We build process tools for 300 mm wafers, and the next model must turn each wafer over between two steps. We need a single-arm wafer handling robot that lifts, turns, reaches along a radius and flips the wafer.

1. Volume: 300 a year. Works cost: at most US$12,000 each, without the controller.
2. The ports hold wafers at 750 to 1,050 mm above the deck. Allow 10 mm beyond each end to lift clear.
3. Motion: turn at least 300°; reach stroke at least 600 mm on a line through the turn axis; flip 180°.
4. Top speeds: lift 450 mm/s, turn 320°/s, reach 1.1 m/s, flip 450°/s.
5. Payload: 1.5 kg, hand included. The hand carries the wafer's centre up to 400 mm from the wrist. Its root is 50 mm wide, with four M4 screws on a 34 mm square.
6. Repeatability at the hand: 0.1 mm.
7. Clean air: nothing shed by the drives may reach the wafers. A DN 80 exhaust duct can come up through the deck wherever you need it.
8. The deck has four M8 threads on a 234 mm square. The body may be 280 mm wide and 350 mm deep, with handles folded and fittings included.
9. Mass: at most 45 kg, since two people lift it in.
10. Supply: 200 V, 600 W on average. Our controller cabinet holds the servo drives. Compressed air and vacuum arrive in 6 mm tubes. Everything connects on one side.
11. If power fails, the wafer must not sink.
12. The robot must confirm that a wafer is on the hand before it turns, without relying on vacuum.
13. We are a precision machine shop. There is no budget for dies or moulds, and one fitter builds each robot with hand tools.

The designer's answer:

**What the ports and the deck leave me**

The ports span 300 mm, plus 10 mm at each end, so I take a 330 mm lift. With the wafer on the flip axis, its plane runs from 734 to 1,064 mm. I set out the robot with its carriage 219 mm up, where the flip axis is at 953.

The bolt square fixes the base at about 250 mm. A 150 mm column must rise through that body with its lift beside it. A ball screw in the middle would lift in line with the weight, but the harness needs the centre. The screw therefore stands 94 mm off the axis, between two size 15 rails on one milled upright.

**One motor for the reach**

A motor at each arm joint would let the hand point anywhere. The brief asks only for a line through the turn axis, and extra motors cost money and put mass at the wrist. I use two equal 180 mm links and two belts. A 72-tooth pulley fixed to the column drives 36 teeth at the elbow; 23 teeth fixed to the lower link drive 46 at the wrist. The elbow turns twice as far as the shoulder, the other way, and the hand stays on its line. At ±75° the stroke is 2 × 360 × sin 75° = 695 mm.

The fixed pulley takes the turn's torque as well as the reach's: 66 + 53 = 119 N m with both at their peak. On a pitch radius of 57.3 mm that is 2,080 N. A 46-tooth pulley would put 3,250 N into the belt. I choose 18 mm polyurethane belts with carbon cords, good for 2,200 N. The margin is thin, so the drives must hold their torque limits. Gear losses add to the motors' torque in braking, so those limits have to be worked out for braking too.

Each belt has an idler on its back, set by an eccentric cup and locked by a 24-point plate. The grooves are the zero-backlash form, for repeatability.

**Four drives inside the cost**

Direct-drive ring motors on turn and reach would have no backlash, but I can't see them inside US$12,000. Standard servos with strain wave gears cost less, and the hollow gears let the cables through.

- *Lift.* I estimate 24 kg moving with the payload, or 235 N. A 200 W motor through a 1:1 belt and a 10 mm lead gives 0.64 × 2π / 0.010 × 0.9 = 360 N, and 500 mm/s at 3,000 rpm. Weight and outstretched arm tilt the carriage by about 50 N m. Over blocks 70 mm apart that is some 350 N each, and 1.6 kN at the lift's 1,080 N peak, against 11.4 kN.
- *Turn.* Arm and payload at full reach come to about 1.5 kg m², and I allow 0.6 more for the drive's own inertia. The size 25 gear, 50:1, with a 400 W motor gives (0.99 × 36/28 × 0.97 − 0.56) × 50 × 0.8 = 27 N m at 360°/s. I rate it at 22 N m, which reaches full speed in 0.6 s; the 66 N m peak does it in 0.2 s.
- *Reach.* Flip unit and payload, about 4.9 kg, count as 4.9 × 0.36² = 0.64 kg m² at the shoulder. I allow 1.2 with links and drive. A 250 W motor and a size 20 gear, 80:1, give 25 N m; rated at 17.9, full speed takes 0.24 s.
- *Flip.* The hand is to be balanced: 15 mm of error is only 0.22 N m. A 150 W motor and a size 14 gear, 50:1, could give 7.1 N m, of which the gear bears 5.4.

The reach motor is 115 mm long. It can't stand on the lower link, because the cover under the upper link passes 3 mm above, so it hangs inside the column.

**Keeping dirt below the wafer**

A bellows or wiper round the column would flex or rub under the wafers. I leave a 2 mm gap instead and draw air down through it. At 500 mm/s the sinking column displaces π/4 × 0.15² × 0.5 m³/s = 32 m³/h. An 80 mm fan moves 64 m³/h in free air and blows into the duct. The elbow and wrist have labyrinths with 0.4 mm gaps, and the flip flange runs in a recess.

**Pieces for a shop without moulds**

At 300 a year with no tooling budget, castings are out. Plates, uprights, links and flip housing are milled from 6061-T6. The links are hollowed from billet with a 6 mm floor, and the idler's stud is milled in one piece with it. Hubs and made pulleys are turned, then grooved on the mill. Body covers and connector box are 1.5 mm 304 sheet, cut and bent. The column is a turned 145 mm tube with windows, clad in two rolled 2.5 mm shells that come off for service.

The fixed shoulder shaft is 420 steel, 20 mm outside and 14 inside. At 119 N m its plain section sees 100 MPa of shear, and the 1.4 mm of wall under its keyways 190. Fatigue at the keyways' corners is still to be calculated. Elbow and wrist share one pivot design in 303, on two 30 × 42 × 7 angular contact bearings back to back. Gears, motors, screw, rails, belts and connectors are bought.

**Cables through six joints**

Slip rings would wear and cost more, and no joint turns a full circle. Each joint gets free cable instead. The lift has one flat cable, 34 × 3.5 mm, rolling on a 45 mm radius. The turn has one and a half coils inside the column's lower end. The shoulder's 75° spread over 0.26 m of straight run, 290° a metre. Elbow and wrist have coils in covers under the links. Hand lead and air tubes loop outside round the flip flange.

**Stops and the wafer check**

Urethane buffers stand 2 mm past each end of the lift. A 10 mm pin meets a cushioned stop one degree past the turn's range. Shoulder and flip have pins in arc slots.

A through-beam pair on a bracket at the lower link sees the wafer when the hand is drawn in. The bracket has to stand through the wafer's plane, and this costs loaded stroke.

**Building it and opening it**

The machine shop presses pins, bearings and clinch nuts into their pieces beforehand; only the handles' pins are left, for a hammer. The fitter screws the uprights, with rails and ball screw, to the base, then adds the lift motor. The column is built on its carriage table at the bench and lowered in. Connector box, top plate and covers follow, then the links one by one, the flip unit and the bracket. For a new reach belt the shells come off, the column's plugs and the shaft's clamp are opened, and the cradle with its motor sinks 45 mm off the shaft's end.

**Check against the brief**

1. *Cost:* not costed. Standard servos, a single reach motor and the absence of tooling serve it.
2. *Port heights:* met, 734 to 1,064 mm.
3. *Motion:* turn met, 340°; flip met, 190°. Reach is met, 695 mm with an empty hand and, on a hand of the full 400 mm, 602 mm with a wafer. With a wafer the controller stops the shoulder at −45°, for 360 × (sin 75° + sin 45°) = 602 mm, and may flip only from −18° outward. A stop at −37° would leave 564 mm. At −45° the wafer's centre is 158 mm from the throat of the sensor bracket, so its edge clears it by 8 mm. That takes a hand of the full 400 mm; a shorter one brings the edge nearer, and needs a deeper throat. The buyer has yet to name the shortest.
4. *Speeds:* met by the drives, at 500 mm/s, 360°/s, 1.3 m/s at mid-stroke and 540°/s.
5. *Payload:* met on drive torque; stiffness at full reach, and the gears' bearings under the tilt at the lift's peak, are to be tested. The hand's seat is 50 mm wide with the M4 square.
6. *Repeatability:* to be tested.
7. *Cleanliness:* to be tested, with the fan working against the real duct. The shoulder has only a plain gap of 1 mm, without a labyrinth; if it sheds, the collar needs one.
8. *Body:* met, 250 mm wide and 314 mm deep; the deck bolts fit.
9. *Mass:* met, 40 kg.
10. *Supply:* to be tested. Lift and turn together need 560 W at the motors' shafts at their ratings, before the motors' losses, so the average depends on the cycle. All connections but the exhaust duct are on one side.
11. *Power failure:* met while the lift belt is whole. The brake holds 1.27 N m against 0.37. It sits on the motor, behind the belt, so a broken belt would let the carriage down on its buffers. The screw's ends leave no room for a brake of its own. So the robot's manual has the belt changed every year, and the carriage let down on its buffers or propped before the belt comes off and before anyone reaches under the arm. A belt that breaks sooner still lets the wafer sink. This stays open: either the buyer accepts the yearly change, or the screw needs a longer end with a brake. The encoder sits on the motor too, so with each new belt the lift's zero is set again on its gauge. Turn, reach and flip have no brake; whether the flip gear's drag alone holds the hand's 0.22 N m is to be tested.
12. *Wafer check:* met by the beam, with the shoulder drawn in to −45°. The beam then stands 76 mm beside the hand's centre line, so the hand itself must be narrower there, which I must ask the buyer.
13. *Shop limits:* met for tooling, since no made piece needs a die or mould of its own. Met for hand tools with the machine shop's share: its press sets the pins, bearings and clinch nuts, and its oven warms the shoulder pulley for the shrink fit. The pulley can't come ready shrunk on its shaft, since the lower link between them would cover the collar's screws. Its bore is 0.05 mm under the shaft. At 170 °C it has grown by 20 × 0.0000235 × 150 = 0.07 mm, and the fitter, in heat-proof gloves, drops it on by hand. That leaves 0.02 mm, from which tolerances and cooling on the way must still be taken.

What is left before release is the costing under 1, the sums for the arm belts' limits, the shaft's keyways and the shrink fit, the tests under 5, 6, 7, 10 and 11, and the buyer's answers under 3, 11 and 12.

design.py (build123d, millimetres) builds the pieces and their assembly, and ends with product, the parts list, where each made piece names the folder of its shop programs. Its other words: bodies: what moves as one, the first standing still; joins: how the copies of a body hold; joints: a tree, each at 0 in the pose drawn; stops: copies that meet at the end of a range; couples: gears, screws, belts and cables; cables: drawn only; order: each copy with the way it comes from, and how far; show: about six seconds of the product at work; stands: false if it is held, hung or bolted down; mounted: what a wall, door or bench holds; yearly: how many are made in a year; spec: the ratings, loads, sizes and flows of such a product; turn: leaves its place by turning; drives: what moves each axis; tools: tool points with their payload; unit: two parts of one bought reducer or screw. Part 1 of 5:

FILE: design.py
"""Single-arm 300 mm wafer robot: lift, turn, reach and flip."""

import math
from functools import cache
from itertools import accumulate

from build123d import *


# ---------------------------------------------------------------- Axes
LINK = 180
STROKE, TURN_RANGE, REACH_RANGE, FLIP_RANGE = 330, 340, 150, 190
FLIP_Z, LOWEST_PLANE = 953, 734.1
LIFT_POSE, TURN_POSE, REACH_POSE = FLIP_Z - LOWEST_PLANE, -7.5, 1.5
TURN_RATIO, REACH_RATIO, FLIP_RATIO, LEAD = 50, 80, 50, 10
# The sensor bracket stands through the wafer's plane. The empty hand has the whole reach; with a 300 mm wafer on it the controller
# draws the shoulder in no further than LOADED_REACH, where the wafer lies in the beam and 8 from the bracket's throat, and flips only from FLIP_REACH outward.
LOADED_REACH, FLIP_REACH = -45, -18

# ---------------------------------------------------------------- Shop standards
PITCH = {2: 0.4, 3: 0.5, 4: 0.7, 5: 0.8, 6: 1, 10: 1}  # M10 is the fine thread of a connector's stem
CLEAR = {2: 2.4, 3: 3.4, 4: 4.5, 5: 5.5, 6: 6.6}
COUNTERBORE = {3: 6.2, 4: 8, 5: 9.5, 6: 11}
HEAD = {2: 3.8, 3: 5.5, 4: 7, 5: 8.5, 6: 10}
KEY = {2: 1.5, 3: 2.5, 4: 3, 5: 4, 6: 5}
SINK_D = {3: 6.9, 4: 9.4}  # for ISO 10642
SUNK = {m: (d - 2.24 * m) / 2 for m, d in SINK_D.items()}  # so far a head lies under the face
CLINCH_D = 4.2  # for a self-clinching nut M3
FIT, REAM, EDGE, GAP, BENT_GAP = 0.03, 0.02, 0.5, 0.3, 0.5  # off a spigot; over or under a dowel; lead-in; seam at a cut edge, and after bends
BELT_PITCH, BELT_BACK, BELT_LAND = 5, 1.15, 0.57  # HTD 5M
GROOVE_R, GROOVE_DEEP, GROOVE_FLANK, GROOVE_TIP = 1.53, 2.15, 6, 0.45  # its zero-backlash groove: root radius, depth, flank angle and tip radius
KEYWAY = {2: (1.2, 1), 3: (1.8, 1.4), 5: (3, 2.3)}  # DIN 6885: depths in shaft and hub


def polar(r, angle, centre=(0, 0)):
    return centre[0] + r * math.cos(math.radians(angle)), centre[1] + r * math.sin(math.radians(angle))


def ring(pcd, count, start=0):
    return [polar(pcd / 2, start + 360 * k / count) for k in range(count)]


def four(x, y):
    return [(i * x, j * y) for i in (-1, 1) for j in (-1, 1)]


def pitch_r(teeth):
    return teeth * BELT_PITCH / (2 * math.pi)


def tip_d(teeth):
    return round(2 * (pitch_r(teeth) - BELT_LAND), 2)


# ---------------------------------------------------------------- Body
BASE_W, BASE_T = 250, 15
BODY_W, CORNER, FRAME_TOP, TOP_T, COVER_T = 249, 36, 495, 12, 1.5
FACE, INSIDE, FRAME_H = BODY_W / 2, BODY_W / 2 - COVER_T, FRAME_TOP - BASE_T
FLOOR_HOLES, FLOOR_HOLE_D = four(117, 117), 9  # for M8
LEVEL_HOLES = four(103, 118.5) + four(118.5, 103)
STRIP_W, NOTCH_L, NOTCH_H = 29, 28, 12
COLUMN_D, COLUMN_GAP = 150, 2
COVER_SCREW_X, COVER_LOW_Z, BOX_SCREW = 65, 25, (52.5, 119)
BAR_L, BAR_DEEP, BAR_H, PAD_L = 148, 13, 10, 117
BAR_Z, BAR_Y = FRAME_TOP - BAR_H / 2, INSIDE - BAR_DEEP / 2
BAR_SCREWS, BAR_CORNER, CLEAT_SCREWS, CLEAT_H, CLEAT_MID, CLEAT_WING = (-36, -12, 12, 36), 9, (-25, 25), 16, 72, 5
HANDLE_X, HANDLE_BAR, HANDLE_DROP, HANDLE_OUT, HANDLE_Z = 50, 7.5, 31.5, 11, 491.5
BOX_W, BOX_H, BOX_OUT, BOX_T, BOX_EAR, BOX_FOOT = 95, 173, 28, 1.5, 13, 48
PANEL_Y = -FACE - BOX_OUT
BOX_FEET, EARTH_BONDS = [(-30, -112), (30, -112)], [(-10, -92), (-42, -56)]
AIR_PORTS, EARTH_AT = [(-20, 121.5), (20, 121.5)], (-39.5, 37)
DSUB_Z, DSUB_PITCH, DSUB_CUT_OUT = 94, 33.3, (28.8, 11.4)  # D-sub shell A, mounted from behind
SOCKET_X, SOCKET_Z, SOCKET_H, SOCKET_EARS, ENCODER_W, POWER_W = 20, 56, 24, 41, 18, 21
LABEL_W, LABEL_H, LABEL_Z, LABEL_T = 74, 46, 160, 0.5

# ---------------------------------------------------------------- Frame and lift
SEAT_X, GUIDE_W, SIDE_W, CHANNEL_W, CHANNEL_DEEP = 109, 144, 84, 51, 7
UPRIGHT_T = INSIDE - SEAT_X
BELT_WAY_H, BELT_WAY_DEEP, BELT_POCKET_D, BELT_POCKET_DEEP = 30, 4.5, 52, 7  # room to slip the lift belt under the screw's pulley and up behind it
UPRIGHT_X = SEAT_X + UPRIGHT_T / 2
GUIDE_BOLTS, GUIDE_DOWELS, SIDE_BOLTS, UPRIGHT_SINK = (-62, -36, 36, 62), (-49, 49), (-32, 0, 32), 6.5
FRAME_BOLTS = [(-UPRIGHT_X, y) for y in GUIDE_BOLTS] + [(UPRIGHT_X, y) for y in SIDE_BOLTS]
EAR_W, EAR_H = 14, 13  # the top plate is screwed on from below, through ears on the uprights
TOP_BOLTS = [(side * UPRIGHT_X, k * (wide + EAR_W) / 2) for side, wide in ((-1, GUIDE_W), (1, SIDE_W)) for k in (-1, 1)]
FRAME_DOWELS = [(-UPRIGHT_X, y) for y in GUIDE_DOWELS]
RAIL_Y, RAIL_L, RAIL_W, RAIL_SINK, BLOCK_H, BLOCK_HOLES = 56, 476, 15, 5.3, 28, 26  # size 15 profile rail
RAIL_MID = (BASE_T + FRAME_TOP) / 2
RAIL_HOLES = [60 * (k - 3.5) for k in range(8)]
BLOCK_Z = (272, 342)
SCREW_AT, SCREW_Z, SCREW_L, JOURNAL_L, DRIVE_END_L = (-94, 0), 69, 427, 28, 22  # ball screw 16 x 10
NUT_HOLES = [polar(19, a) for a in (45, 90, 135, 225, 270, 315)]
FOOT_Z, FOOT_H, FOOT_W, FOOT_FRONT, THRUST_W = 47, 21.5, 73, 20, 8  # block of the screw's two 7001 bearings
FOOT_BOLTS = [(y, z) for y in (-31, 31) for z in (5.5, 16.5)]
CAP_W, CAP_T, CAP_HOLES = 38, 4, four(14, 14)
LIFT_TEETH, LIFT_CENTRES, LIFT_ANGLE, LIFT_BELT_Z, DRIVE_BELT_W = 24, 190, 25, 26, 9
LIFT_MOTOR_AT, LIFT_MOTOR_Z = polar(LIFT_CENTRES, LIFT_ANGLE, SCREW_AT), 48
MOUNT_PITCH, MOUNT_POST_Y, SLOT_TRAVEL = 10, 36.5, 3
MOUNT_SCREWS = four(MOUNT_PITCH / 2, MOUNT_POST_Y)
BUFFER_X, BUFFER_PITCH, BUFFER_H = -74, 20, 14  # two buffers meet each end of each cheek
BUFFERS = [(BUFFER_X, k * RAIL_Y + j * BUFFER_PITCH / 2) for k in (-1, 1) for j in (-1, 1)]
FAN_AT, FAN_W, FAN_H, FAN_BORE, FAN_HOLES = (55, -14), 80, 25, 76.4, four(35.75, 35.75)
GUARD_T = 1  # a finger guard lies under the fan
FAN_Z = BASE_T + GUARD_T
DUCT_D, DUCT_DEEP = 80.5, 10  # socket for the DN 80 exhaust duct, which comes up through a 90 hole in the tool's deck
MOTOR = {60: dict(pilot=50, pilot_h=3, pcd=70, screw=5, flange=6, shaft=14, shaft_l=30),  # 200 and 400 W servo flange
         40: dict(pilot=30, pilot_h=2.5, pcd=46, screw=4, flange=5, shaft=8, shaft_l=25)}  # 150 and 250 W servo flange
LIFT_MOTOR_L, TURN_MOTOR_L, REACH_MOTOR_L, FLIP_MOTOR_L = 118, 86, 115, 88
PLUG_BACK, PLUG_L, PLUG_HIGH, PLUG_X = 18, 16, 7, 5  # a motor's plugs for power and encoder
PULLEY_HUB, PULLEY_FACE, PULLEY_RIM, SHAFT_FLAT, SET_Z = 8, 11, 1.5, 0.5, 5
PULLEY_MID = PULLEY_HUB + PULLEY_RIM + PULLEY_FACE / 2
SCREW_KEY, LIFT_KEY, FLIP_KEY, SHOULDER_KEY = (3, 16), (5, 20), (2, 10), (5, 16)  # parallel keys: width and length
GEAR = {14: dict(od=74, ft=7, pcd=64, n=8, screw=3, body=54, depth=15, out_z=19, length=42, bore=8, shaft=14, out_d=45, out_pcd=34, out_n=8, out_m=3, in_d=22),
        20: dict(od=95, ft=8, pcd=84, n=12, screw=3, body=74, depth=25.5, out_z=19, length=51.5, bore=21, shaft=26, out_d=62, out_pcd=46, out_n=8, out_m=4, in_d=34, in_holes=ring(27.5, 6)),
        25: dict(od=115, ft=9, pcd=102, n=12, screw=4, body=90, depth=27.5, out_z=21, length=55.5, bore=29, shaft=35, out_d=76, out_pcd=57, out_n=12, out_m=4, in_d=42, in_holes=ring(35.5, 6))}  # strain wave units, the two larger ones hollow
for g in GEAR.values():
    g.update(in_z=g["out_z"] + 1 - g["length"], holes=ring(g["pcd"], g["n"], 180 / g["n"]), out_holes=ring(g["out_pcd"], g["out_n"], 180 / g["out_n"]))
FLIP_GEAR, REACH_GEAR, TURN_GEAR = GEAR[14], GEAR[20], GEAR[25]
REGISTER, TURN_PULLEY_T, REACH_PULLEY_T = 2, 31, 12

# ---------------------------------------------------------------- Carriage and turn
CHEEK_X, CHEEK_T, CHEEK_W, CHEEK_Z, CHEEK_H, CHEEK_ARM, CHEEK_SINK = BLOCK_H - SEAT_X, 14, 36, 250, 118, 54, 6.5
TABLE_Z, TABLE_T = 323, 22
TABLE_TOP, TABLE_BACK, TABLE_FRONT = TABLE_Z + TABLE_T, CHEEK_X + CHEEK_T, -71
TABLE_BOLTS, TABLE_EARTH = (-50, -35), (-14, -62)
TURN_TEETH, TURN_MOTOR_TEETH, TURN_CENTRES, TURN_ANGLE, TURN_PLATE_T, TURN_DROP = 36, 28, 112.3, -45, 5, 24
TURN_SLOTS = [(u, v) for u in (60, 73) for v in (-15, 15)]
TURN_POCKET_W, TURN_POCKET_DEEP = 65, 8  # in the top plate, for the turn motor when the upper buffers are pressed in
TURN_BELT_Z = TABLE_TOP + TURN_GEAR["in_z"] - TURN_PULLEY_T + PULLEY_FACE / 2
STOP_PIN_R, STOP_PIN_D, STOP_PIN_DEEP, PIN_DEEP = 64, 10, 16.5, 8.5
STOP_W, STOP_H, STOP_NOSE, STOP_Y, STOP_BUSH_D, STOP_BUSH_H = 30, 13, 10, 87, 24, 15  # the turn's stop floats on two urethane bushes
STOP_BUSHES = [(k * STOP_W / 2, STOP_Y) for k in (-1, 1)]
ZERO_HOLE = (STOP_PIN_R, 0)  # a 6 mm pin through table and column foot gives the turn's zero
# The lift's flat cable has its lines side by side in one layer: their diameters, from the front cover inward
LINES = {"turn": 3.5, "reach": 3.5, "flip": 3, "turn encoder": 3, "reach encoder": 3, "flip encoder": 3, "hand": 3, "sensor": 3, "air": 3.2, "vacuum": 3.2, "earth": 2.4}
FLAT_W, FLAT_T = sum(LINES.values()), max(LINES.values())
LOOP_FIXED_X, LOOP_R, LOOP_Y, LOOP_TOP = -72, 45, -99, 374  # its rolling loop
HANGER_IN = 1.5  # the loop's moving leg lies so much further from the front cover than its fixed one
CLAMP_L, CLAMP_H, CLAMP_T, CLAMP_GAP, CLAMP_PITCH, CLAMP_FIXED_Z, CLAMP_MOVING_Z = 44, 12, 7, FLAT_T - 0.2, 38.5, 225, 304  # the gap squeezes the cable
CONNECTOR_Y, CONNECTOR_Z, CONNECTOR_L, CONNECTOR_T, CONNECTOR_FOOT, CONNECTOR_PITCH = (-114.5, -103), 150, 34, 11, 5, 20  # for power and encoders, on the cable guide
CONTACT_PITCH, POWER_WAYS, ENCODER_WAYS = 3, 12, 16  # in two rows
GUIDE_WIDE, GUIDE_FEET, GUIDE_TOP_SCREW, SHEET_T = 47, [(-85, LOOP_Y - 6), (-85, LOOP_Y + 16)], (-85, LOOP_Y + 5), 2
HANGER_SCREWS = [(-2, TABLE_Z + TABLE_T / 2), (9, TABLE_Z + TABLE_T / 2)]
BOARD_W, BOARD_H, BOARD_Z, BOARD_OFF, BOARD_T = 72, 60, 120, 6, 1.6
BOARD_HOLES = four(31.5, 25.5)
BOARD_PLUGS = {"inlet": (9, -21), "fan": (-17, -21), "valve": (-16, 21), "switch": (0, 21), "amplifier": (16, 21), "hand": (23, 2)}
VALVE_Z, SWITCH_Z, AMPLIFIER_Z, UNIT_PITCH = 190, 225, 260, 24

# ---------------------------------------------------------------- Column
COLLAR_Z, COLLAR_H, SHELL_T, COLUMN_L = 728, 17, 2.5, 344
TUBE_Z, TUBE_D = COLLAR_Z - COLUMN_L, COLUMN_D - 2 * SHELL_T
SEAM_ANGLE, SEAM_SCREW_ANGLE, SEAM_ROWS = 45, 5, (22, 72, 202, 332)  # rows from the lower end
TUBE_BORE, TUBE_SEAT, TUBE_SPIGOT, TUBE_PCD, TUBE_RING, WINDOW_W, WINDOW_R = 130, 131, 130.9, 138, 20, 56, 9
# Windows, from and to along the tube, by their angle. In the one at +x the reach motor passes, and sinks with its cradle for a change of belt
WINDOWS = {0: [(TUBE_RING, 96), (120, COLUMN_L + 2 * WINDOW_R)], 180: [(TUBE_RING, 166), (190, COLUMN_L - TUBE_RING)]}
TUBE_FOOT_BOLTS = [polar(TUBE_PCD / 2, a + b) for a in (0, 90, 180, 270) for b in (-12, 12)]
TUBE_HEAD_BOLTS, COLLAR_SINK = TUBE_FOOT_BOLTS[2:], 7
# The plug bar stands out from the tube's wall at -y, and carries the harness's clamp, its plugs and the column's earth lugs
PLUG_BAR_T, PLUG_BAR_W, PLUG_BAR_Z, PLUG_BAR_ARM, PLUG_BAR_TOP, PLUG_BAR_SCREWS = 10, 60, 450, 484, 514, (491, 507)
BUNDLE_R, BUNDLE_CLAMP_Z, BUNDLE_CLAMP_T, BUNDLE_CLAMP_PITCH, COLUMN_PLUG_Z, COLUMN_EARTHS = 4.3, 458, 17, 20, 506, [(24, 457), (-24, 457)]
COLUMN_FOOT_Z, COLUMN_WEB = TABLE_TOP + TURN_GEAR["out_z"] - REGISTER, 10.5
LINER_L, LINER_FLANGE, LINER_HOLES = 101, 3, ring(37, 3)
REACH_SEAT_Z, COLLAR_LOW_Z = 729, 719
SHOULDER_STOP_R, SHOULDER_SLOT_W, SHOULDER_SLOT_DEEP, OVERRUN = 58, 7, 6, 2
REACH_TEETH, REACH_MOTOR_TEETH, REACH_CENTRES = 28, 18, 46.8
REACH_BELT_Z = REACH_SEAT_Z + REACH_GEAR["in_z"] - REACH_PULLEY_T + PULLEY_FACE / 2
CRADLE_Z, CRADLE_T, CRADLE_BOLTS, CRADLE_DOWELS = 671, 7, four(15, 53), [(0, -53), (0, 53)]
HOLDER_D, HOLDER_L, HOLDER_PILOT, HOLDER_FLANGE, HOLDER_FLANGE_T = 44, 28, 32, 70, 8  # the slit clamp hub that holds the shoulder's shaft under the cradle
HOLDER_BOLTS, HOLDER_DOWEL, HOLDER_SCREWS, HOLDER_SEAT, HOLDER_SLIT = four(12, 27), (0, -27), [(15.5, -14), (15.5, -23.5)], -8, 1.5
SHOULDER_SHAFT_Z, SHOULDER_SHAFT_TOP, SHOULDER_D, SHOULDER_BORE = CRADLE_Z - HOLDER_L, 778, 20, 14
SHRINK = 0.05  # off the shoulder pulley's bore
SHOULDER_KEY_Z, HOLDER_KEY_Z, SHOULDER_KEY_DEEP = 768, 657, 1.6  # two keys at each end, set shallow in the hollow shaft

# ---------------------------------------------------------------- Arm
BOSS_R, END_R, BOSS_Z, LOWER_Z, LOWER_H, UPPER_Z, UPPER_H = 70, 45, 746, 754, 37, 803, 38
FLAT_X, FLOOR_T, LID_T, LID_RIM, LID_SCREW_IN = 68.5, 6, 2.5, 1.5, 6
TAPER = math.degrees(math.asin((BOSS_R - END_R) / LINK))
UNDER_L, UNDER_H, UNDER_WALL, UNDER_FLOOR, UNDER_EDGE = 75, 9, 3, 2, 1.2
UNDER_SCREWS = [(-62, -35), (-62, 35), (38.3, 0)]
CABLE_SLOT_X, CABLE_SLOT_Y, OUTLET_X, OUTLET_W = (116, 142), (-24, 4), -6, 7
SHOULDER_TEETH, ELBOW_TEETH, FIXED_TEETH, WRIST_TEETH, IDLER_D, ARM_BELT_W = 72, 36, 23, 46, 40, 18
LOWER_IDLER, UPPER_IDLER, IDLER_BORE = (88, 23.9), (62, 16.9), 20  # for belts of 655 and 545
# Each idler runs on an eccentric cup, which turns on a stud milled with its link. A plate with a 24-point hole locks the cup's hexagon
ECCENTRIC, ECCENTRIC_BORE, ECCENTRIC_PLAY, ECCENTRIC_AF, ECCENTRIC_HEAD = 1.5, 14, 0.1, 24, 3.5
LOCK_ARM, LOCK_ANGLES, LOCK_Z, LOCK_R, LOCK_POINTS, LOCK_PLAY, BOSS_D = 30, (0, 15), 28.5, 17.5, 24, 0.15, 9
LOCK_OFF = 360 / LOCK_POINTS / 4  # the hole is cut a quarter of a point off the plate's line: turned over, the plate gives the half steps
# A post inside each belt carries the link's earth lug and, over the belt, its cables: top, y, the earth screw's x and those of the clip's screws
LOWER_POST, UPPER_POST = dict(z=27.5, y=-28.5, earth=75, screws=(86, 97)), dict(z=27, y=-11.5, earth=82, screws=(100,))
SHELF_T, BRIDGE_FROM, BRIDGE_TO, BRIDGE_LANES = 1.5, 40, 110, (-22.5, 3.5)
ARM_PLUG_L, ARM_PLUG_W, ARM_PLUG_H, ARM_PLUG_LANES = 24, 6, 5.5, [k * (7.3 + 6.2 * j) for k in (1, -1) for j in (2, 1, 0)[::k]]  # from the clip's screw
TRAY_D, TRAY_T, TRAY_BORE, TRAY_RISE = 78, 1.5, 14.5, 0.5  # the harness lies in a coil on this tray over the elbow
PIVOT_SEAT, PIVOT_FLANGE_D, PIVOT_FLANGE_T, PIVOT_BOLTS, PIVOT_TOP_BOLTS = 4, 54, 4, ring(44, 8, 22.5), ring(23, 4, 45)
PIVOT_D, PIVOT_BORE, PIVOT_SHOULDER, PIVOT_BEARING_D, PIVOT_BEARING_W = 30, 17, 33.5, 42, 7  # bearings 71806, back to back
PIVOT_DOWELS = ring(23, 2)
HUB_Z, BEARING_LOW, BEARING_HIGH, ARM_BELT_Z, IDLER_Z, TEETH_H = 9, 12, 45, 17.75, 7.5, 18  # over a link's underside
FLANGE_Z, RIM_T = 8.5, 1.5  # each belt runs between the flange of its fixed pulley and the blind ends of its hub's grooves
PIVOT_TOP = BEARING_HIGH + PIVOT_BEARING_W
HUB_H, IDLER_H = PIVOT_TOP + 1 - HUB_Z, 20
ELBOW_BOLTS, ELBOW_SPIGOT, ELBOW_RING_D, ELBOW_RING_Z = ring(61, 6, -10), 50, 76, 792
NECK_D, SEAL_GAP, TONGUE_T, TONGUE_H, SEAL_RECESS = 68, 0.4, 1.5, 3, 2.5  # labyrinths: a tongue round each hub's neck reaches up into the ring or post above
TONGUE_BORE = NECK_D + 2 * SEAL_GAP
TONGUE_D, RECESS_D = TONGUE_BORE + 2 * TONGUE_T, TONGUE_BORE + 2 * (TONGUE_T + SEAL_GAP)
LOWER_SPLIT, UPPER_SPLIT = 135, 117  # a lid ends here, so that it lifts off with the joint in place
SHOULDER_SINK_Z, SHOULDER_BEARING_TOP = 754.5, 758.5
TIE_AT, TIE_TILT, TIE_Z, CLIP_REACH = (19, 131), (10, -20), 773, 9


def flank(along, inset, side):
    """A point on the lower link's tapered side, so far along it from the boss and so far inside."""
    x, y = polar(along, -TAPER, polar(BOSS_R - inset, 90 - TAPER))
    return x, side * y


LOWER_LID_SCREWS = [polar(BOSS_R - LID_SCREW_IN, a) for a in (135, 225)] + [flank(s, LID_SCREW_IN, k) for s in (0, 112) for k in (-1, 1)]
UPPER_LID_SCREWS = [(x, k * (END_R - LID_SCREW_IN)) for x in (22, 105) for k in (-1, 1)]
ELBOW_SEAL_SCREWS, WRIST_SEAL_SCREWS = [flank(145, LID_SCREW_IN, k) for k in (-1, 1)], [(128, k * (END_R - LID_SCREW_IN)) for k in (-1, 1)]

# ---------------------------------------------------------------- Post and flip unit (x along the hand, from the wrist axis)
POST_Z, POST_D, POST_FLANGE_D, POST_FLANGE_T = 842, 72, 80, 6.5
WRIST_SPIGOT, POST_BOLTS, POST_SEAT = 48, ring(58, 4, 45), 1.5
HOUSING_W, HOUSING_H, HOUSING_BACK, HOUSING_FRONT, FRONT_T = 86, 80, -61, 95.5, 6
HOUSING_Z, HOUSING_ROUND = FLIP_Z - HOUSING_H / 2, HOUSING_BACK + HOUSING_W / 2
HOUSING_FLOOR, HOUSING_WALL, ROOM_FRONT, FLIP_LID_FRONT = 9, 9, 62, 72
WRIST_EARTH, WALL_CLIP_X, WALL_CLIP_Z, WALL_CLIP_GAP = (-27, 0), (2, 8), FLIP_Z - 0.5, 3  # the flip housing's earth lug, and a cable clip on each of its walls
FLIP_LID_SCREWS = [(x, k * (HOUSING_W / 2 - LID_SCREW_IN)) for x in (HOUSING_ROUND, ROOM_FRONT + 3) for k in (-1, 1)]
FRONT_SCREWS, FRONT_SINK, FRONT_RING_D, FRONT_RING_DEEP = four(31, 31), 3.5, 70, 0.5
FLIP_SEAT_X, FLIP_MOTOR_X, SLEEVE_D, SLEEVE_FLANGE, SLEEVE_END = 78, 47, 58, 4, 8
FLIP_KEY_X, FLIP_SET_X = 62, 59.5  # the motor's key, and the set screw of the gear's Oldham hub
FLANGE_X, FLANGE_HUB_D, FLANGE_D, FLANGE_BACK, FLANGE_FRONT, FLANGE_SINK = FLIP_SEAT_X + FLIP_GEAR["out_z"] - REGISTER, 48.5, 60, 100.5, 111, 6
FLIP_STOP_R, FLIP_STOP_DEEP, FLANGE_RECESS = 26.5, 4.5, 1.5
MOUNT_TIP, MOUNT_W, MOUNT_LOW, MOUNT_SEAT, MOUNT_HIGH, MOUNT_WALL, MOUNT_WALL_L, HEEL_T = 194, 60, -12, -2.5, 9, 5, 48, 10
HEEL_BOLTS, HEEL_DOWELS = [(-21.5, 3.5), (21.5, 3.5)], [(-21.5, -7), (21.5, -7)]  # across, up
HAND_HOLES = [(x, y) for x in (152, 186) for y in (-17, 17)]
TEE_X, TEE_DROP, HAND_SOCKET_X, HAND_SOCKET_Z, HAND_SOCKET_L = (161.5, 172.5), 7.5, 142, -7.2, 16
SIDE_ELBOWS, SIDE_PLUG, SIDE_PLUG_OUT, ELBOW_RISE, FITTING_REACH = [(50, 980), (50, 964)], (36, 972), 17, 6.5, 18
SIDE_STEM = 10  # its thread's core passes the plug at the lead's other end

# ---------------------------------------------------------------- Sensor bracket (on the lower link, x toward the elbow)
BRACKET_T, BRACKET_Z, BRACKET_H, BRACKET_R = 2, 757.5, 257, 8
BRACKET_BACK, BRACKET_OUT, BRACKET_NARROW, BRACKET_MID_H = -83, -139, -110, 147.5
BRACKET_FRONT, BRACKET_STEP, BRACKET_LOW_H = 15.5, -35, 77.5
JAW_TIP, JAW_THROAT, JAW_H, JAW_Z = 28, -52, 15.5, 130
BRACKET_SCREWS = [(y, z) for y in (-10, 10) for z in (765, 778)]
SENSOR_Y, SENSOR_PITCH, SENSOR_Z = 20.5, 8, (891.5, 1010.5)
JAW_CLIPS, PANEL_CLIPS, LEAD_CLIP = [(-31, 895), (-31, 1007)], [(-108, 885), (-108, 985)], (-114, 794)
LEAD_TILT = -50
BRACKET_PLUG, PLUG_W, PLUG_H = (-117, 827), 13, 17


# ================================================================ Features
X, Y, Z = (1, 0, 0), (0, 1, 0), (0, 0, 1)
NX, NY, NZ = (-1, 0, 0), (0, -1, 0), (0, 0, -1)
LOW, HIGH = (Align.CENTER, Align.CENTER, Align.MIN), (Align.CENTER, Align.CENTER, Align.MAX)
GROUND, OVER, HALF_TURN = Location(), Rot(180, 0, 0), Rot(0, 0, 180)


def facing(way, points):
    """Places on a face that looks that way."""
    return [Plane(origin=p, x_dir=X if abs(way[0]) < 0.5 else Y, z_dir=way).location for p in points]


def level(points, z, way=Z):
    return facing(way, [(x, y, z) for x, y in points])


def radial(r, angles, rows):
    return [Rot(0, 0, a) * Pos(r, 0, z) * Rot(0, 90, 0) for a in angles for z in rows]


def moved(points, by, angle=0):
    return [polar(y, angle + 90, polar(x, angle, by)) for x, y in points]


def bore(places, d, depth):
    with Locations(*places):
        Hole(d / 2, depth)


def tap(places, m, depth):
    """Blind threads, with the tap drill two pitches deeper."""
    bore(places, m, depth)
    bore(places, m - PITCH[m], depth + 2 * PITCH[m])


def counterbore(places, m, depth, sink):
    bore(places, CLEAR[m], depth)
    bore(places, COUNTERBORE[m], sink)


def countersink(places, depth, m=3):
    with Locations(*places):
        CounterSinkHole(CLEAR[m] / 2, SINK_D[m] / 2, depth, 90)


def seat(places, d, depth):
    """A fitting bore with its lead-in."""
    with Locations(*places):
        Hole(d / 2, depth)
        Cone(d / 2, d / 2 + EDGE, EDGE, align=HIGH, mode=Mode.SUBTRACT)


def ream(places, d, depth, point=0):
    """Blind dowel holes, with the drill a little deeper; point is the height of its cone."""
    bore(places, d, depth)
    bore(places, round(d) - 0.2, depth + 1)
    if point:
        with Locations(*[p * Pos(0, 0, -depth - 1) for p in places]):
            Cone(0, round(d) / 2 - 0.1, point, align=HIGH, mode=Mode.SUBTRACT)


def rod(d, z0, z1, at=(0, 0), mode=Mode.ADD):
    with Locations((*at, z0)):
        Cylinder(d / 2, z1 - z0, align=LOW, mode=mode)


def block(xs, ys, zs, mode=Mode.ADD):
    with Locations((sum(xs) / 2, sum(ys) / 2, sum(zs) / 2)):
        Box(abs(xs[1] - xs[0]), abs(ys[1] - ys[0]), abs(zs[1] - zs[0]), mode=mode)


def shape(corners, plane=Plane.XY):
    """A sketch through corners (u, v) or (u, v, radius)."""
    area = sum(a[0] * b[1] - b[0] * a[1] for a, b in zip(corners, corners[1:] + corners[:1]))
    with BuildSketch(plane) as sketch:
        Polygon(*[c[:2] for c in (corners if area > 0 else corners[::-1])], align=None)
        for u, v, radius in [c for c in corners if len(c) > 2]:
            fillet(sketch.vertices().sort_by_distance((u, v, 0))[0], radius)
    return sketch.sketch


def both_sides(half):
    """Corners at +v, completed by their mirror image."""
    return half + [(c[0], -c[1], *c[2:]) for c in half[::-1]]


def left_and_right(half):
    """Corners at +u, completed by their mirror image."""
    return half + [(-c[0], *c[1:]) for c in half[::-1]]


def contour(steps):
    """Outer and inner (radius, z) lines of a turned piece, whose steps are (diameter, up to z). Every outside corner has a lead-in."""
    lines = []
    for side, rows in zip((1, -1), steps):
        line, z0 = [], 0
        for k, (d, z1) in enumerate(rows):
            for z, other, way in ((z0, k - 1, 1), (z1, k + 1, -1)):
                rise = side * (d - rows[other][0]) / 2 if 0 <= other < len(rows) else 9
                edge = min(EDGE, rise / 2, (z1 - z0) / 2) if rise > 0 else 0
                line += [(d / 2 - side * edge, z), (d / 2, z + way * edge)][::way] if edge else [(d / 2, z)]
            z0 = z1
        lines.append(line)
    return lines


def section(steps):
    outer, inner = contour(steps)
    return shape(outer + (inner[::-1] or [(0, outer[-1][1]), (0, 0)]), Plane.XZ)


def groove_centres(teeth):
    """Of a groove along +x: the centre of its root radius, that of its tip radius at +y, and the angle at which this lies."""
    root, tip = tip_d(teeth) / 2 - GROOVE_DEEP + GROOVE_R, tip_d(teeth) / 2 - GROOVE_TIP + 0.02
    angle = GROOVE_FLANK + math.degrees(math.asin((GROOVE_R + GROOVE_TIP - root * math.sin(math.radians(GROOVE_FLANK))) / tip))
    return (root, 0), polar(tip, angle), angle


def grooves(teeth, z, phase=0):
    root, tip, angle = groove_centres(teeth)
    side = [polar(GROOVE_R, 90 + GROOVE_FLANK, root), *[polar(GROOVE_TIP, a, tip) for a in (GROOVE_FLANK - 90, -40, angle)], polar(2 * GROOVE_TIP, angle, tip)]
    other = [(x, -y) for x, y in side]
    with BuildSketch() as groove:
        with BuildLine():
            ThreePointArc(other[0], polar(GROOVE_R, 180, root), side[0])
            for points in (side, other):
                Line(*points[:2])
                ThreePointArc(*points[1:4])
            Polyline(*side[3:], *other[:2:-1])
        make_face()
    with BuildSketch(Plane.XY.offset(z)) as sketch:
        with PolarLocations(0, teeth, phase):
            add(groove.sketch)
    return sketch.sketch


def keyseat(shaft, key, z, deep=None, angles=(0,)):
    """Closed keyways in a shaft that stands along z."""
    wide, long = key
    with BuildSketch(*[Plane(p) for p in radial(shaft / 2 - (deep or KEYWAY[wide][0]), angles, [z])]) as sketch:
        SlotOverall(long, wide)
    for face in sketch.sketch.faces():
        extrude(face, wide, mode=Mode.SUBTRACT)


def hub_keyway(shaft, key, long):
    """At +x, right through."""
    block((0, shaft / 2 + KEYWAY[key[0]][1]), (-key[0] / 2, key[0] / 2), (0, long), Mode.SUBTRACT)


def link_outline(r0, r1, z, flat=None, bosses=(), boss_r=4):
    """Tangents round a circle at the origin and one at the link's far end, less the bosses of the lid's screws."""
    lean = math.degrees(math.asin((r0 - r1) / LINK))
    with BuildSketch(Plane.XY.offset(z)) as sketch:
        with BuildLine():
            a, b = polar(r0, 90 - lean), polar(r1, 90 - lean, (LINK, 0))
            ThreePointArc(a, (-r0, 0), (a[0], -a[1]))
            Line((a[0], -a[1]), (b[0], -b[1]))
            ThreePointArc((b[0], -b[1]), (LINK + r1, 0), b)
            Line(b, a)
        make_face()
        if flat:
            with Locations((-flat - r0, 0)):
                Rectangle(2 * r0, 2 * r0, mode=Mode.SUBTRACT)
        if bosses:
            with Locations(*bosses):
                Circle(boss_r, mode=Mode.SUBTRACT)
            fillet([v for v in sketch.vertices() if any(abs(math.dist((v.X, v.Y), p) - boss_r) < 1e-4 for p in bosses) and
                    len({round(e.radius, 3) if e.geom_type == GeomType.CIRCLE else 0 for e in sketch.edges() if e.distance_to(v) < 1e-4}) > 1], 5.5)
    return sketch.sketch


def nose(front, half, centre, z, corner=0):
    """A D outline: round about centre at -x, square at front."""
    with BuildSketch(Plane.XY.offset(z)) as sketch:
        with BuildLine():
            ThreePointArc((centre, half), (centre - half, 0), (centre, -half))
            Polyline((centre, -half), (front, -half), (front, half), (centre, half))
        make_face()
        if corner:
            fillet(sketch.vertices().group_by(Axis.X)[-1], corner)
    return sketch.sketch


def strip(line, t, plane):
    """The section of bent sheet along its middle line, with square ends and an inside radius of one thickness."""
    ways = [(Vector(b) - Vector(a)).normalized() for a, b in zip(line, line[1:])]
    sides = []
    for side in (1, -1):
        corners = []
        for k, p in enumerate(line):
            a, b = ways[max(k - 1, 0)], ways[min(k, len(ways) - 1)]
            q = Vector(p) + Vector(Z).cross(a + b) * (side * t / 2 / (1 + a.dot(b)))
            corners.append((q.X, q.Y, t if side * a.cross(b).Z > 0 else 2 * t) if 0 < k < len(ways) else (q.X, q.Y))
        sides.append(corners)
    return shape(sides[0] + sides[1][::-1], plane)


# ---------------------------------------------------------------- Toothed belts: wheels are (x, y, teeth), anticlockwise; one without teeth bears on the back
def belt_run(wheels):
    """For each wheel: centre, pitch radius, the angles at which the belt meets and leaves it, and the span to the next."""
    spans, radii = [], [pitch_r(w[2]) if w[2] else -IDLER_D / 2 - BELT_BACK for w in wheels]
    for k, (a, b) in enumerate(zip(wheels, wheels[1:] + wheels[:1])):
        far, step = math.dist(a[:2], b[:2]), radii[k] - radii[(k + 1) % len(radii)]
        spans.append((math.atan2(b[1] - a[1], b[0] - a[0]) - math.acos(step / far), math.sqrt(far ** 2 - step ** 2)))
    return [(w[:2], r, spans[k - 1][0], spans[k - 1][0] + (spans[k][0] - spans[k - 1][0]) % math.copysign(math.tau, r), spans[k][1]) for k, (w, r) in enumerate(zip(wheels, radii))]


def belt_length(wheels):
    return sum(r * (off - on) + span for _, r, on, off, span in belt_run(wheels))


def belt_point(run, s, out):
    for centre, r, on, off, span in run + run:
        if s <= r * (off - on):
            return polar(r + out, math.degrees(on + s / r), centre)
        s -= r * (off - on)
        if s <= span:
            return polar(s, math.degrees(off) + 90, polar(r + out, math.degrees(off), centre))
        s -= span


def belt_teeth(wheels, phase):
    """Where the teeth lie along the belt, if the first wheel has a groove at that angle."""
    _, r, on, _, _ = belt_run(wheels)[0]
    count = round(belt_length(wheels) / BELT_PITCH)
    first = BELT_PITCH + r * (math.radians(phase) - on) % BELT_PITCH
    return [first + k * belt_length(wheels) / count for k in range(count)]


def wheel_phase(wheels, phase, which):
    """The angle at which that wheel then has a groove."""
    run = belt_run(wheels)
    start = sum(r * (off - on) + span for _, r, on, off, span in run[:which])
    _, r, on, off, _ = run[which]
    s = min(belt_teeth(wheels, phase), key=lambda s: abs(s - start - r * (off - on) / 2))
    return round(math.degrees(on + (s - start) / r) % (360 / wheels[which][2]), 1)


LIFT_BELT = [(0, 0, LIFT_TEETH), (LIFT_CENTRES, 0, LIFT_TEETH)], 0
TURN_BELT = [(0, 0, TURN_TEETH), (TURN_CENTRES, 0, TURN_MOTOR_TEETH)], -TURN_ANGLE
REACH_BELT = [(0, 0, REACH_TEETH), (REACH_CENTRES, 0, REACH_MOTOR_TEETH)], 0
LOWER_BELT = [(LINK, 0, ELBOW_TEETH), (*LOWER_IDLER, 0), (0, 0, SHOULDER_TEETH)], 180 - 2 * REACH_POSE
UPPER_BELT = [(LINK, 0, WRIST_TEETH), (*UPPER_IDLER, 0), (0, 0, FIXED_TEETH)], REACH_POSE - 90
FIXED_PHASE = round((wheel_phase(*UPPER_BELT, 2) + LOWER_BELT[1]) % (360 / FIXED_TEETH), 1)
SHOULDER_PHASE = round((wheel_phase(*LOWER_BELT, 2) + 180 + REACH_POSE) % (360 / SHOULDER_TEETH), 1)


# ================================================================ Body
def make_base_plate():
    with BuildPart() as plate:
        with BuildSketch():
            RectangleRounded(BASE_W, BASE_W, 3)
        extrude(amount=BASE_T)
        chamfer(plate.edges().group_by(Axis.Z)[0], EDGE)
        bore(level(FLOOR_HOLES, BASE_T), FLOOR_HOLE_D, BASE_T)
        bore(level(LEVEL_HOLES, BASE_T), 6, BASE_T)
        counterbore(level(FRAME_BOLTS, 0, NZ), 6, BASE_T, UPRIGHT_SINK)
        bore(level(FRAME_DOWELS, BASE_T), 6 + REAM, BASE_T)
        tap(level(moved(MOUNT_SCREWS, LIFT_MOTOR_AT, 45), BASE_T), 5, 9)
        tap(level(BUFFERS + BOX_FEET + GUIDE_FEET + EARTH_BONDS + moved(FAN_HOLES, FAN_AT) + [(x, BAR_Y) for x in CLEAT_SCREWS], BASE_T), 4, 10.5)
        bore(level([FAN_AT], BASE_T), FAN_BORE, BASE_T)  # exhaust
        bore(level([FAN_AT], 0, NZ), DUCT_D, DUCT_DEEP)
        bore(level([SCREW_AT], BASE_T), BELT_POCKET_D, BELT_POCKET_DEEP)
    return plate.part


def make_top_plate():
    with BuildPart() as plate:
        with BuildSketch() as outline:
            Rectangle(BODY_W, BODY_W)
            chamfer(outline.vertices(), CORNER)
            fillet(outline.vertices(), 2 * COVER_T)
            Circle(COLUMN_D / 2 + COLUMN_GAP, mode=Mode.SUBTRACT)
        extrude(amount=TOP_T)
        chamfer(plate.edges().group_by(Axis.Z)[-1], 0.8)
        tap(level(TOP_BOLTS, 0, NZ), 5, 8.5)
        ream(level(FRAME_DOWELS, 0, NZ), 6 + REAM, PIN_DEEP)
        seat(level([SCREW_AT], 0, NZ), 19, 9.5)  # bearing 6800, floating
        with BuildSketch(Rot(0, 0, TURN_ANGLE) * Pos(TURN_CENTRES - TURN_POCKET_W / 4, 0)):  # it runs out into the column's bore
            RectangleRounded(1.5 * TURN_POCKET_W + SLOT_TRAVEL, TURN_POCKET_W, 16)
        extrude(amount=TURN_POCKET_DEEP, mode=Mode.SUBTRACT)
        tap(level(BUFFERS + [GUIDE_TOP_SCREW] + [(x, k * BAR_Y) for x in BAR_SCREWS for k in (-1, 1)], 0, NZ), 4, 7.5)
    return plate.part


def upright_section(inner):
    """x from the inner face outward. The rib on the back shows between the covers."""
    half = inner[-1][1]
    return shape(inner + [(UPRIGHT_T, half), (UPRIGHT_T, STRIP_W / 2), (UPRIGHT_T + COVER_T, STRIP_W / 2),
                          (UPRIGHT_T + COVER_T, -STRIP_W / 2), (UPRIGHT_T, -STRIP_W / 2), (UPRIGHT_T, -half)])


def upright_ends(wide, bolts):
    """Threads for the base plate's screws, and two ears for the top plate's."""
    tap(level([(UPRIGHT_T / 2, y) for y in bolts], 0, NZ), 6, 16.5)
    for k in (-1, 1):
        root, tip, under = k * wide / 2, k * (wide / 2 + EAR_W), FRAME_H - EAR_H
        extrude(shape([(root, under), (tip, under), (tip, FRAME_H), (root, FRAME_H)], Plane.YZ), UPRIGHT_T)
        bore(level([(UPRIGHT_T / 2, (root + tip) / 2)], FRAME_H), CLEAR[5], EAR_H)


def make_guide_upright():
    datum = RAIL_Y + RAIL_W / 2  # the shoulder that lines up the master rail
    with BuildPart() as upright:
        extrude(upright_section([(0, -GUIDE_W / 2), (0, -CHANNEL_W / 2), (CHANNEL_DEEP, -CHANNEL_W / 2), (CHANNEL_DEEP, CHANNEL_W / 2),
                                 (0, CHANNEL_W / 2), (0, datum), (-2, datum), (-2, GUIDE_W / 2)]), FRAME_H)
        extrude(shape(left_and_right([(CHANNEL_W / 2, 0), (CHANNEL_W / 2, BELT_WAY_H, 10.5)]), Plane.YZ.offset(CHANNEL_DEEP)), BELT_WAY_DEEP, mode=Mode.SUBTRACT)
        bore(facing(NX, [(0, k * RAIL_Y, FRAME_H / 2 + z) for z in RAIL_HOLES for k in (-1, 1)]), 4, UPRIGHT_T)
        bore(facing(NX, [(0, y, FOOT_Z - BASE_T + z) for y, z in FOOT_BOLTS]), 5, UPRIGHT_T)
        upright_ends(GUIDE_W, GUIDE_BOLTS)
        for z, way in ((0, NZ), (FRAME_H, Z)):
            ream(level([(UPRIGHT_T / 2, y) for y in GUIDE_DOWELS], z, way), 6 - REAM, PIN_DEEP, 1.7)
    return upright.part


def make_side_upright():
    units = [(k * UNIT_PITCH / 2, z) for z in (VALVE_Z, SWITCH_Z, AMPLIFIER_Z) for k in (-1, 1)]
    with BuildPart() as upright:
        extrude(upright_section([(0, -SIDE_W / 2), (0, SIDE_W / 2)]), FRAME_H)
        tap(facing(NX, [(0, y, z - BASE_T) for y, z in moved(BOARD_HOLES, (0, BOARD_Z)) + units]), 3, 7.5)
        upright_ends(SIDE_W, SIDE_BOLTS)
    return upright.part


def make_handle_bar():
    """y outward from the cover's inner face; its pad fills the notch in the cover."""
    with BuildPart() as bar:
        extrude(shape(left_and_right([(BAR_L / 2 - BAR_CORNER, -BAR_DEEP), (BAR_L / 2, BAR_CORNER - BAR_DEEP), (BAR_L / 2, 0)])), BAR_H)
        block((-PAD_L / 2, PAD_L / 2), (0, COVER_T), (0, BAR_H))
        bore(level([(x, -BAR_DEEP / 2) for x in BAR_SCREWS], BAR_H), CLEAR[4], BAR_H)
        bore(facing(Y, [(k * HANDLE_X, COVER_T, BAR_H / 2) for k in (-1, 1)]), CLEAR[4], BAR_DEEP + COVER_T)
        tap(facing(Y, [(k * COVER_SCREW_X, 0, BAR_H / 2) for k in (-1, 1)]), 4, 7.8)
    return bar.part


def make_cover_cleat():
    with BuildPart() as cleat:
        front, wing = -BAR_DEEP / 2, BAR_DEEP / 2 - CLEAT_WING
        extrude(shape(left_and_right([(CLEAT_MID / 2, front), (CLEAT_MID / 2, wing, 5.5), (BAR_L / 2, wing), (BAR_L / 2, BAR_DEEP / 2)])), CLEAT_H)
        bore(level([(x, 0) for x in CLEAT_SCREWS], CLEAT_H), CLEAR[4], CLEAT_H)
        bore(facing(Y, [(k * COVER_SCREW_X, BAR_DEEP / 2, COVER_LOW_Z - BASE_T) for k in (-1, 1)]), 4, CLEAT_WING)
    return cleat.part


COVER_MID = FACE - COVER_T / 2
COVER_FLAT = FACE - CORNER - COVER_T / 2 * math.tan(math.radians(22.5))
COVER_LINE = [(-COVER_MID, -STRIP_W / 2 - BENT_GAP), (-COVER_MID, -COVER_FLAT), (-COVER_FLAT, -COVER_MID),
              (COVER_FLAT, -COVER_MID), (COVER_MID, -COVER_FLAT), (COVER_MID, -STRIP_W / 2 - BENT_GAP)]
COVER_Z, COVER_H, NOTCH_PAST = BASE_T + GAP, FRAME_H - 2 * GAP, 2
COVER_TOP_HOLES = [(k * COVER_SCREW_X, BAR_Z - COVER_Z) for k in (-1, 1)]
COVER_LOW_HOLES = [(k * COVER_SCREW_X, COVER_LOW_Z - COVER_Z) for k in (-1, 1)]
COVER_BOX_HOLES = [(k * BOX_SCREW[0], BOX_SCREW[1] - COVER_Z) for k in (-1, 1)]


def cover():
    """Half of the body's skin, toward -y, with the notches for the handle and beside the floor bolts."""
    with BuildPart() as skin:
        extrude(strip(COVER_LINE, COVER_T, Plane.XY), COVER_H)
        block((-PAD_L / 2 - BENT_GAP, PAD_L / 2 + BENT_GAP), (-FACE, -INSIDE), (COVER_H - BAR_H, COVER_H), Mode.SUBTRACT)
        for k in (-1, 1):
            ends = [polar(d, -45, polar(NOTCH_L, -135, COVER_LINE[4])) for d in (-5, 5)] + [(COVER_MID + d, NOTCH_PAST - COVER_FLAT) for d in (5, -5)]
            extrude(shape([(k * x, y) for x, y in ends]), NOTCH_H, mode=Mode.SUBTRACT)
        bore(facing(NY, [(x, -FACE, z) for x, z in COVER_TOP_HOLES]), CLEAR[4], COVER_T)
    return skin.part

def make_front_cover():
    with BuildPart() as skin:
        add(cover())
        block((-BOX_W / 2 - BENT_GAP, BOX_W / 2 + BENT_GAP), (-FACE, -INSIDE), (0, BOX_H + BENT_GAP), Mode.SUBTRACT)
        bore(facing(NY, [(x, -FACE, z) for x, z in COVER_BOX_HOLES]), CLEAR[3], COVER_T)
    return skin.part


def make_rear_cover():
    with BuildPart() as skin:
        add(cover())
        bore(facing(NY, [(x, -FACE, z) for x, z in COVER_LOW_HOLES]), CLEAR[4], COVER_T)
    return skin.part


BOX_DEEP, BOX_RELIEF = BOX_OUT + COVER_T + BOX_T / 2, 2 * BOX_T + 0.5
BOX_PLAN = [(k * x, y) for k in (-1, 1) for x, y in [(BOX_W / 2 + BOX_EAR, BOX_DEEP), ((BOX_W - BOX_T) / 2, BOX_DEEP), ((BOX_W - BOX_T) / 2, BOX_T / 2)][::-k]]
BOX_SIDE = [(BOX_FOOT, BOX_T / 2), (BOX_T / 2, BOX_T / 2), (BOX_T / 2, BOX_H - BOX_T / 2), (BOX_OUT + COVER_T, BOX_H - BOX_T / 2)]
BOX_ROUNDS = [(x, z - BASE_T, 14.5) for x, z in AIR_PORTS] + [(EARTH_AT[0], EARTH_AT[1] - BASE_T, 4.5)]
BOX_WINDOWS = [(0, DSUB_Z - BASE_T, *DSUB_CUT_OUT), (0, DSUB_Z - BASE_T, DSUB_PITCH, 3.2),
               (-SOCKET_X, SOCKET_Z - BASE_T, ENCODER_W + 0.5, SOCKET_H + 0.5), (SOCKET_X, SOCKET_Z - BASE_T, POWER_W + 0.5, SOCKET_H + 0.5)]
SOCKET_SCREWS = [(k * SOCKET_X, SOCKET_Z + j * SOCKET_EARS / 2) for k in (-1, 1) for j in (-1, 1)]
DSUB_SCREWS = [(k * DSUB_PITCH / 2, DSUB_Z) for k in (-1, 1)]


def make_connector_box():
    """The panel's face is y = 0. Its ears lie behind the front cover, its foot on the base plate."""
    with BuildPart() as box:
        extrude(strip(BOX_PLAN, BOX_T, Plane.XY.offset(BOX_RELIEF)), BOX_H - 2 * BOX_RELIEF)
        extrude(strip(BOX_SIDE, BOX_T, Plane.YZ), BOX_W / 2 - BOX_RELIEF, both=True)
        for x, z, d in BOX_ROUNDS:
            bore(facing(NY, [(x, 0, z)]), d, BOX_T)
        for x, z, w, h in BOX_WINDOWS:
            block((x - w / 2, x + w / 2), (0, BOX_T), (z - h / 2, z + h / 2), Mode.SUBTRACT)
        bore(facing(NY, [(x, 0, z - BASE_T) for x, z in DSUB_SCREWS]), 3.2, BOX_T)
        bore(facing(NY, [(x, 0, z - BASE_T) for x, z in SOCKET_SCREWS]), CLINCH_D, BOX_T)
        bore(facing(NY, [(k * BOX_SCREW[0], BOX_OUT + COVER_T, BOX_SCREW[1] - BASE_T) for k in (-1, 1)]), CLINCH_D, BOX_T)
        bore(level(moved(BOX_FEET, (0, -PANEL_Y)), BOX_T), CLEAR[4], BOX_T)
    return box.part


def make_rating_plate():
    with BuildPart() as plate:
        with BuildSketch():
            RectangleRounded(LABEL_W, LABEL_H, 2)
        extrude(amount=LABEL_T)
    return plate.part


GUIDE_X, GUIDE_FOOT, GUIDE_RELIEF, GUIDE_NOTCH_W, GUIDE_NOTCH_H = LOOP_FIXED_X - FLAT_T / 2, 19, 2 * SHEET_T + 0.5, 10, 16
GUIDE_SIDE = [(-GUIDE_FOOT, SHEET_T / 2), (-SHEET_T / 2, SHEET_T / 2), (-SHEET_T / 2, FRAME_H - SHEET_T / 2), (-GUIDE_FOOT, FRAME_H - SHEET_T / 2)]
CONNECTOR_SCREWS = [(y, CONNECTOR_Z + k * CONNECTOR_PITCH / 2) for y in CONNECTOR_Y for k in (-1, 1)]


def make_cable_guide():
    """Stands between base and top plate, behind the fixed leg of the loop. x = 0 is the face that the cable lies on."""
    with BuildPart() as guide:
        extrude(strip(GUIDE_SIDE, SHEET_T, Plane.XZ), GUIDE_WIDE / 2, both=True)
        for zs in ((0, GUIDE_NOTCH_H), (FRAME_H - GUIDE_NOTCH_H, FRAME_H)):  # for the cover's corner and the handle bar
            block((-GUIDE_FOOT, 0), (-GUIDE_WIDE / 2, GUIDE_NOTCH_W - GUIDE_WIDE / 2), zs, Mode.SUBTRACT)
        bore(level(moved(GUIDE_FEET, (-GUIDE_X, -LOOP_Y)), SHEET_T) + level(moved([GUIDE_TOP_SCREW], (-GUIDE_X, -LOOP_Y)), FRAME_H), CLEAR[4], SHEET_T)
        bore(facing(X, [(0, k * CLAMP_PITCH / 2, CLAMP_FIXED_Z - BASE_T) for k in (-1, 1)]), CLINCH_D, SHEET_T)
        bore(facing(X, [(0, y - LOOP_Y, z - BASE_T) for y, z in CONNECTOR_SCREWS]), CLEAR[3], SHEET_T)
    return guide.part


HANGER_X, HANGER_Y, HANGER_EAR, HANGER_SEAT_H, HANGER_H = GUIDE_X + 2 * LOOP_R + FLAT_T, LOOP_Y + HANGER_IN, 28, 16, 66
HANGER_Z, HANGER_OUT = CLAMP_MOVING_Z - HANGER_SEAT_H / 2, TABLE_FRONT - HANGER_Y + GUIDE_WIDE / 2
HANGER_PLAN = [(-HANGER_EAR, -SHEET_T / 2), (SHEET_T / 2, -SHEET_T / 2), (SHEET_T / 2, -HANGER_OUT)]


def make_cable_hanger():
    """Backs the moving leg of the loop and takes it to the carriage; y = 0 lies on the table's edge."""
    with BuildPart() as hanger:
        extrude(strip(HANGER_PLAN, SHEET_T, Plane.XY.offset(TABLE_Z - HANGER_Z)), TABLE_T)
        block((0, SHEET_T), (-HANGER_OUT, -GUIDE_RELIEF), (0, HANGER_H))
        block((0, SHEET_T), (-HANGER_OUT, GUIDE_WIDE - HANGER_OUT), (0, HANGER_SEAT_H))  # the clamp's seat
        bore(facing(NY, [(x - HANGER_X, -SHEET_T, z - HANGER_Z) for x, z in HANGER_SCREWS]), CLEAR[4], SHEET_T)
        bore(facing(NX, [(0, HANGER_Y - TABLE_FRONT + k * CLAMP_PITCH / 2, CLAMP_MOVING_Z - HANGER_Z) for k in (-1, 1)]), CLINCH_D, SHEET_T)
    return hanger.part


def make_junction_board():
    with BuildPart() as board:
        Box(BOARD_W, BOARD_H, BOARD_T, align=LOW)
        bore(level(BOARD_HOLES, BOARD_T), 3.2, BOARD_T)
    return board.part


# ================================================================ Lift
def make_bearing_block():
    """About the ball screw's axis; its tongue lies in the upright's channel."""
    back = -SEAT_X - SCREW_AT[0]
    with BuildPart() as housing:
        block((back, FOOT_FRONT), (-FOOT_W / 2, FOOT_W / 2), (0, FOOT_H))
        block((back - CHANNEL_DEEP + 1, back), (FIT - CHANNEL_W / 2, CHANNEL_W / 2 - FIT), (0, FOOT_H))
        seat(level([(0, 0)], FOOT_H), 28, FOOT_H - (SCREW_Z - 2 * THRUST_W - FOOT_Z))  # two bearings 7001
        bore(level([(0, 0)], FOOT_H), 24, FOOT_H)
        tap(level(CAP_HOLES, FOOT_H), 3, 7.5)
        bore(facing(X, [(FOOT_FRONT, y, z) for y, z in FOOT_BOLTS]), CLEAR[5], FOOT_FRONT - back)
    return housing.part


def make_bearing_cap():
    with BuildPart() as cap:
        with BuildSketch():
            RectangleRounded(CAP_W, CAP_W, 4)
        extrude(amount=CAP_T)
        bore(level([(0, 0)], CAP_T), 23, CAP_T)
        bore(level(CAP_HOLES, CAP_T), CLEAR[3], CAP_T)
    return cap.part


def slots(points, m, long=SLOT_TRAVEL):
    with BuildSketch() as sketch:
        with Locations(*points):
            SlotCenterToCenter(long, CLEAR[m])
    return sketch.sketch


def make_lift_motor_mount():
    """A bridge over the belt, which its slots tighten."""
    high, motor = LIFT_MOTOR_Z - BASE_T, MOTOR[60]
    with BuildPart() as mount:
        extrude(shape(both_sides(left_and_right([(30, 30, 4), (12, 30, 5.5), (12, MOUNT_POST_Y + 6, 4)])[::-1])), high)
        block((-31, 31), (-32, 32), (0, high - 8), Mode.SUBTRACT)
        seat(level([(0, 0)], high), motor["pilot"], 8)
        bore(level(ring(motor["pcd"], 4, 45), high), 5, 8)
        extrude(slots([(0, k * MOUNT_POST_Y) for k in (-1, 1)], 5, MOUNT_PITCH + SLOT_TRAVEL), high, mode=Mode.SUBTRACT)
    return mount.part


def make_carriage_cheek():
    """x = 0 lies on the two rail blocks; the table lies on its arm."""
    ledge = TABLE_Z - CHEEK_Z
    with BuildPart() as cheek:
        extrude(shape([(0, 0), (CHEEK_T, 0), (CHEEK_T, ledge - TABLE_T, 11), (CHEEK_ARM, ledge - TABLE_T, 2), (CHEEK_ARM, ledge),
                       (CHEEK_T, ledge), (CHEEK_T, CHEEK_H), (0, CHEEK_H)], Plane.XZ), CHEEK_W / 2, both=True)
        counterbore(facing(X, [(CHEEK_T, y, z + dz - CHEEK_Z) for z in BLOCK_Z for y, dz in four(BLOCK_HOLES / 2, BLOCK_HOLES / 2)]), 4, CHEEK_T, CHEEK_SINK)
        bore(level([(x - CHEEK_X, 0) for x in TABLE_BOLTS], ledge), CLEAR[6], TABLE_T)
    return cheek.part


def make_carriage_table():
    tongue, half = SCREW_AT[0] - 19, CHANNEL_W / 2 - 1.5
    with BuildPart() as table:
        extrude(shape([(TABLE_BACK, TABLE_FRONT, 2), (42, TABLE_FRONT, 6), (76, -37, 6), (76, 30, 10), (STOP_W + 2, 74, 9),
                       (STOP_W + 2, STOP_Y + STOP_W / 2, 8), (-STOP_W - 2, STOP_Y + STOP_W / 2, 8), (-STOP_W - 2, 74, 9), (TABLE_BACK, 74, 2),
                       (TABLE_BACK, half, 9), (tongue, half, 6), (tongue, -half, 6), (TABLE_BACK, -half, 9)]), TABLE_T)
        seat(level([(0, 0)], TABLE_T), TURN_GEAR["body"], TABLE_T)
        tap(level(TURN_GEAR["holes"], TABLE_T), 4, 8.5)
        bore(level([SCREW_AT], TABLE_T), 28.5, TABLE_T)  # the ball nut finds its own place
        tap(level(moved(NUT_HOLES, SCREW_AT), 0, NZ), 5, 11.5)
        tap(level([(x, k * RAIL_Y) for x in TABLE_BOLTS for k in (-1, 1)], 0, NZ), 6, 14.5)
        tap(level(moved(TURN_SLOTS, (0, 0), TURN_ANGLE), 0, NZ), 5, 12.5)
        tap(level([TABLE_EARTH], 0, NZ), 4, 9.5)
        tap(level(STOP_BUSHES, TABLE_T), 6, 17)
        bore(level([ZERO_HOLE], TABLE_T), 6 + REAM, TABLE_T)
        tap(facing(NY, [(x, TABLE_FRONT, z - TABLE_Z) for x, z in HANGER_SCREWS]), 4, 9.5)
    return table.part
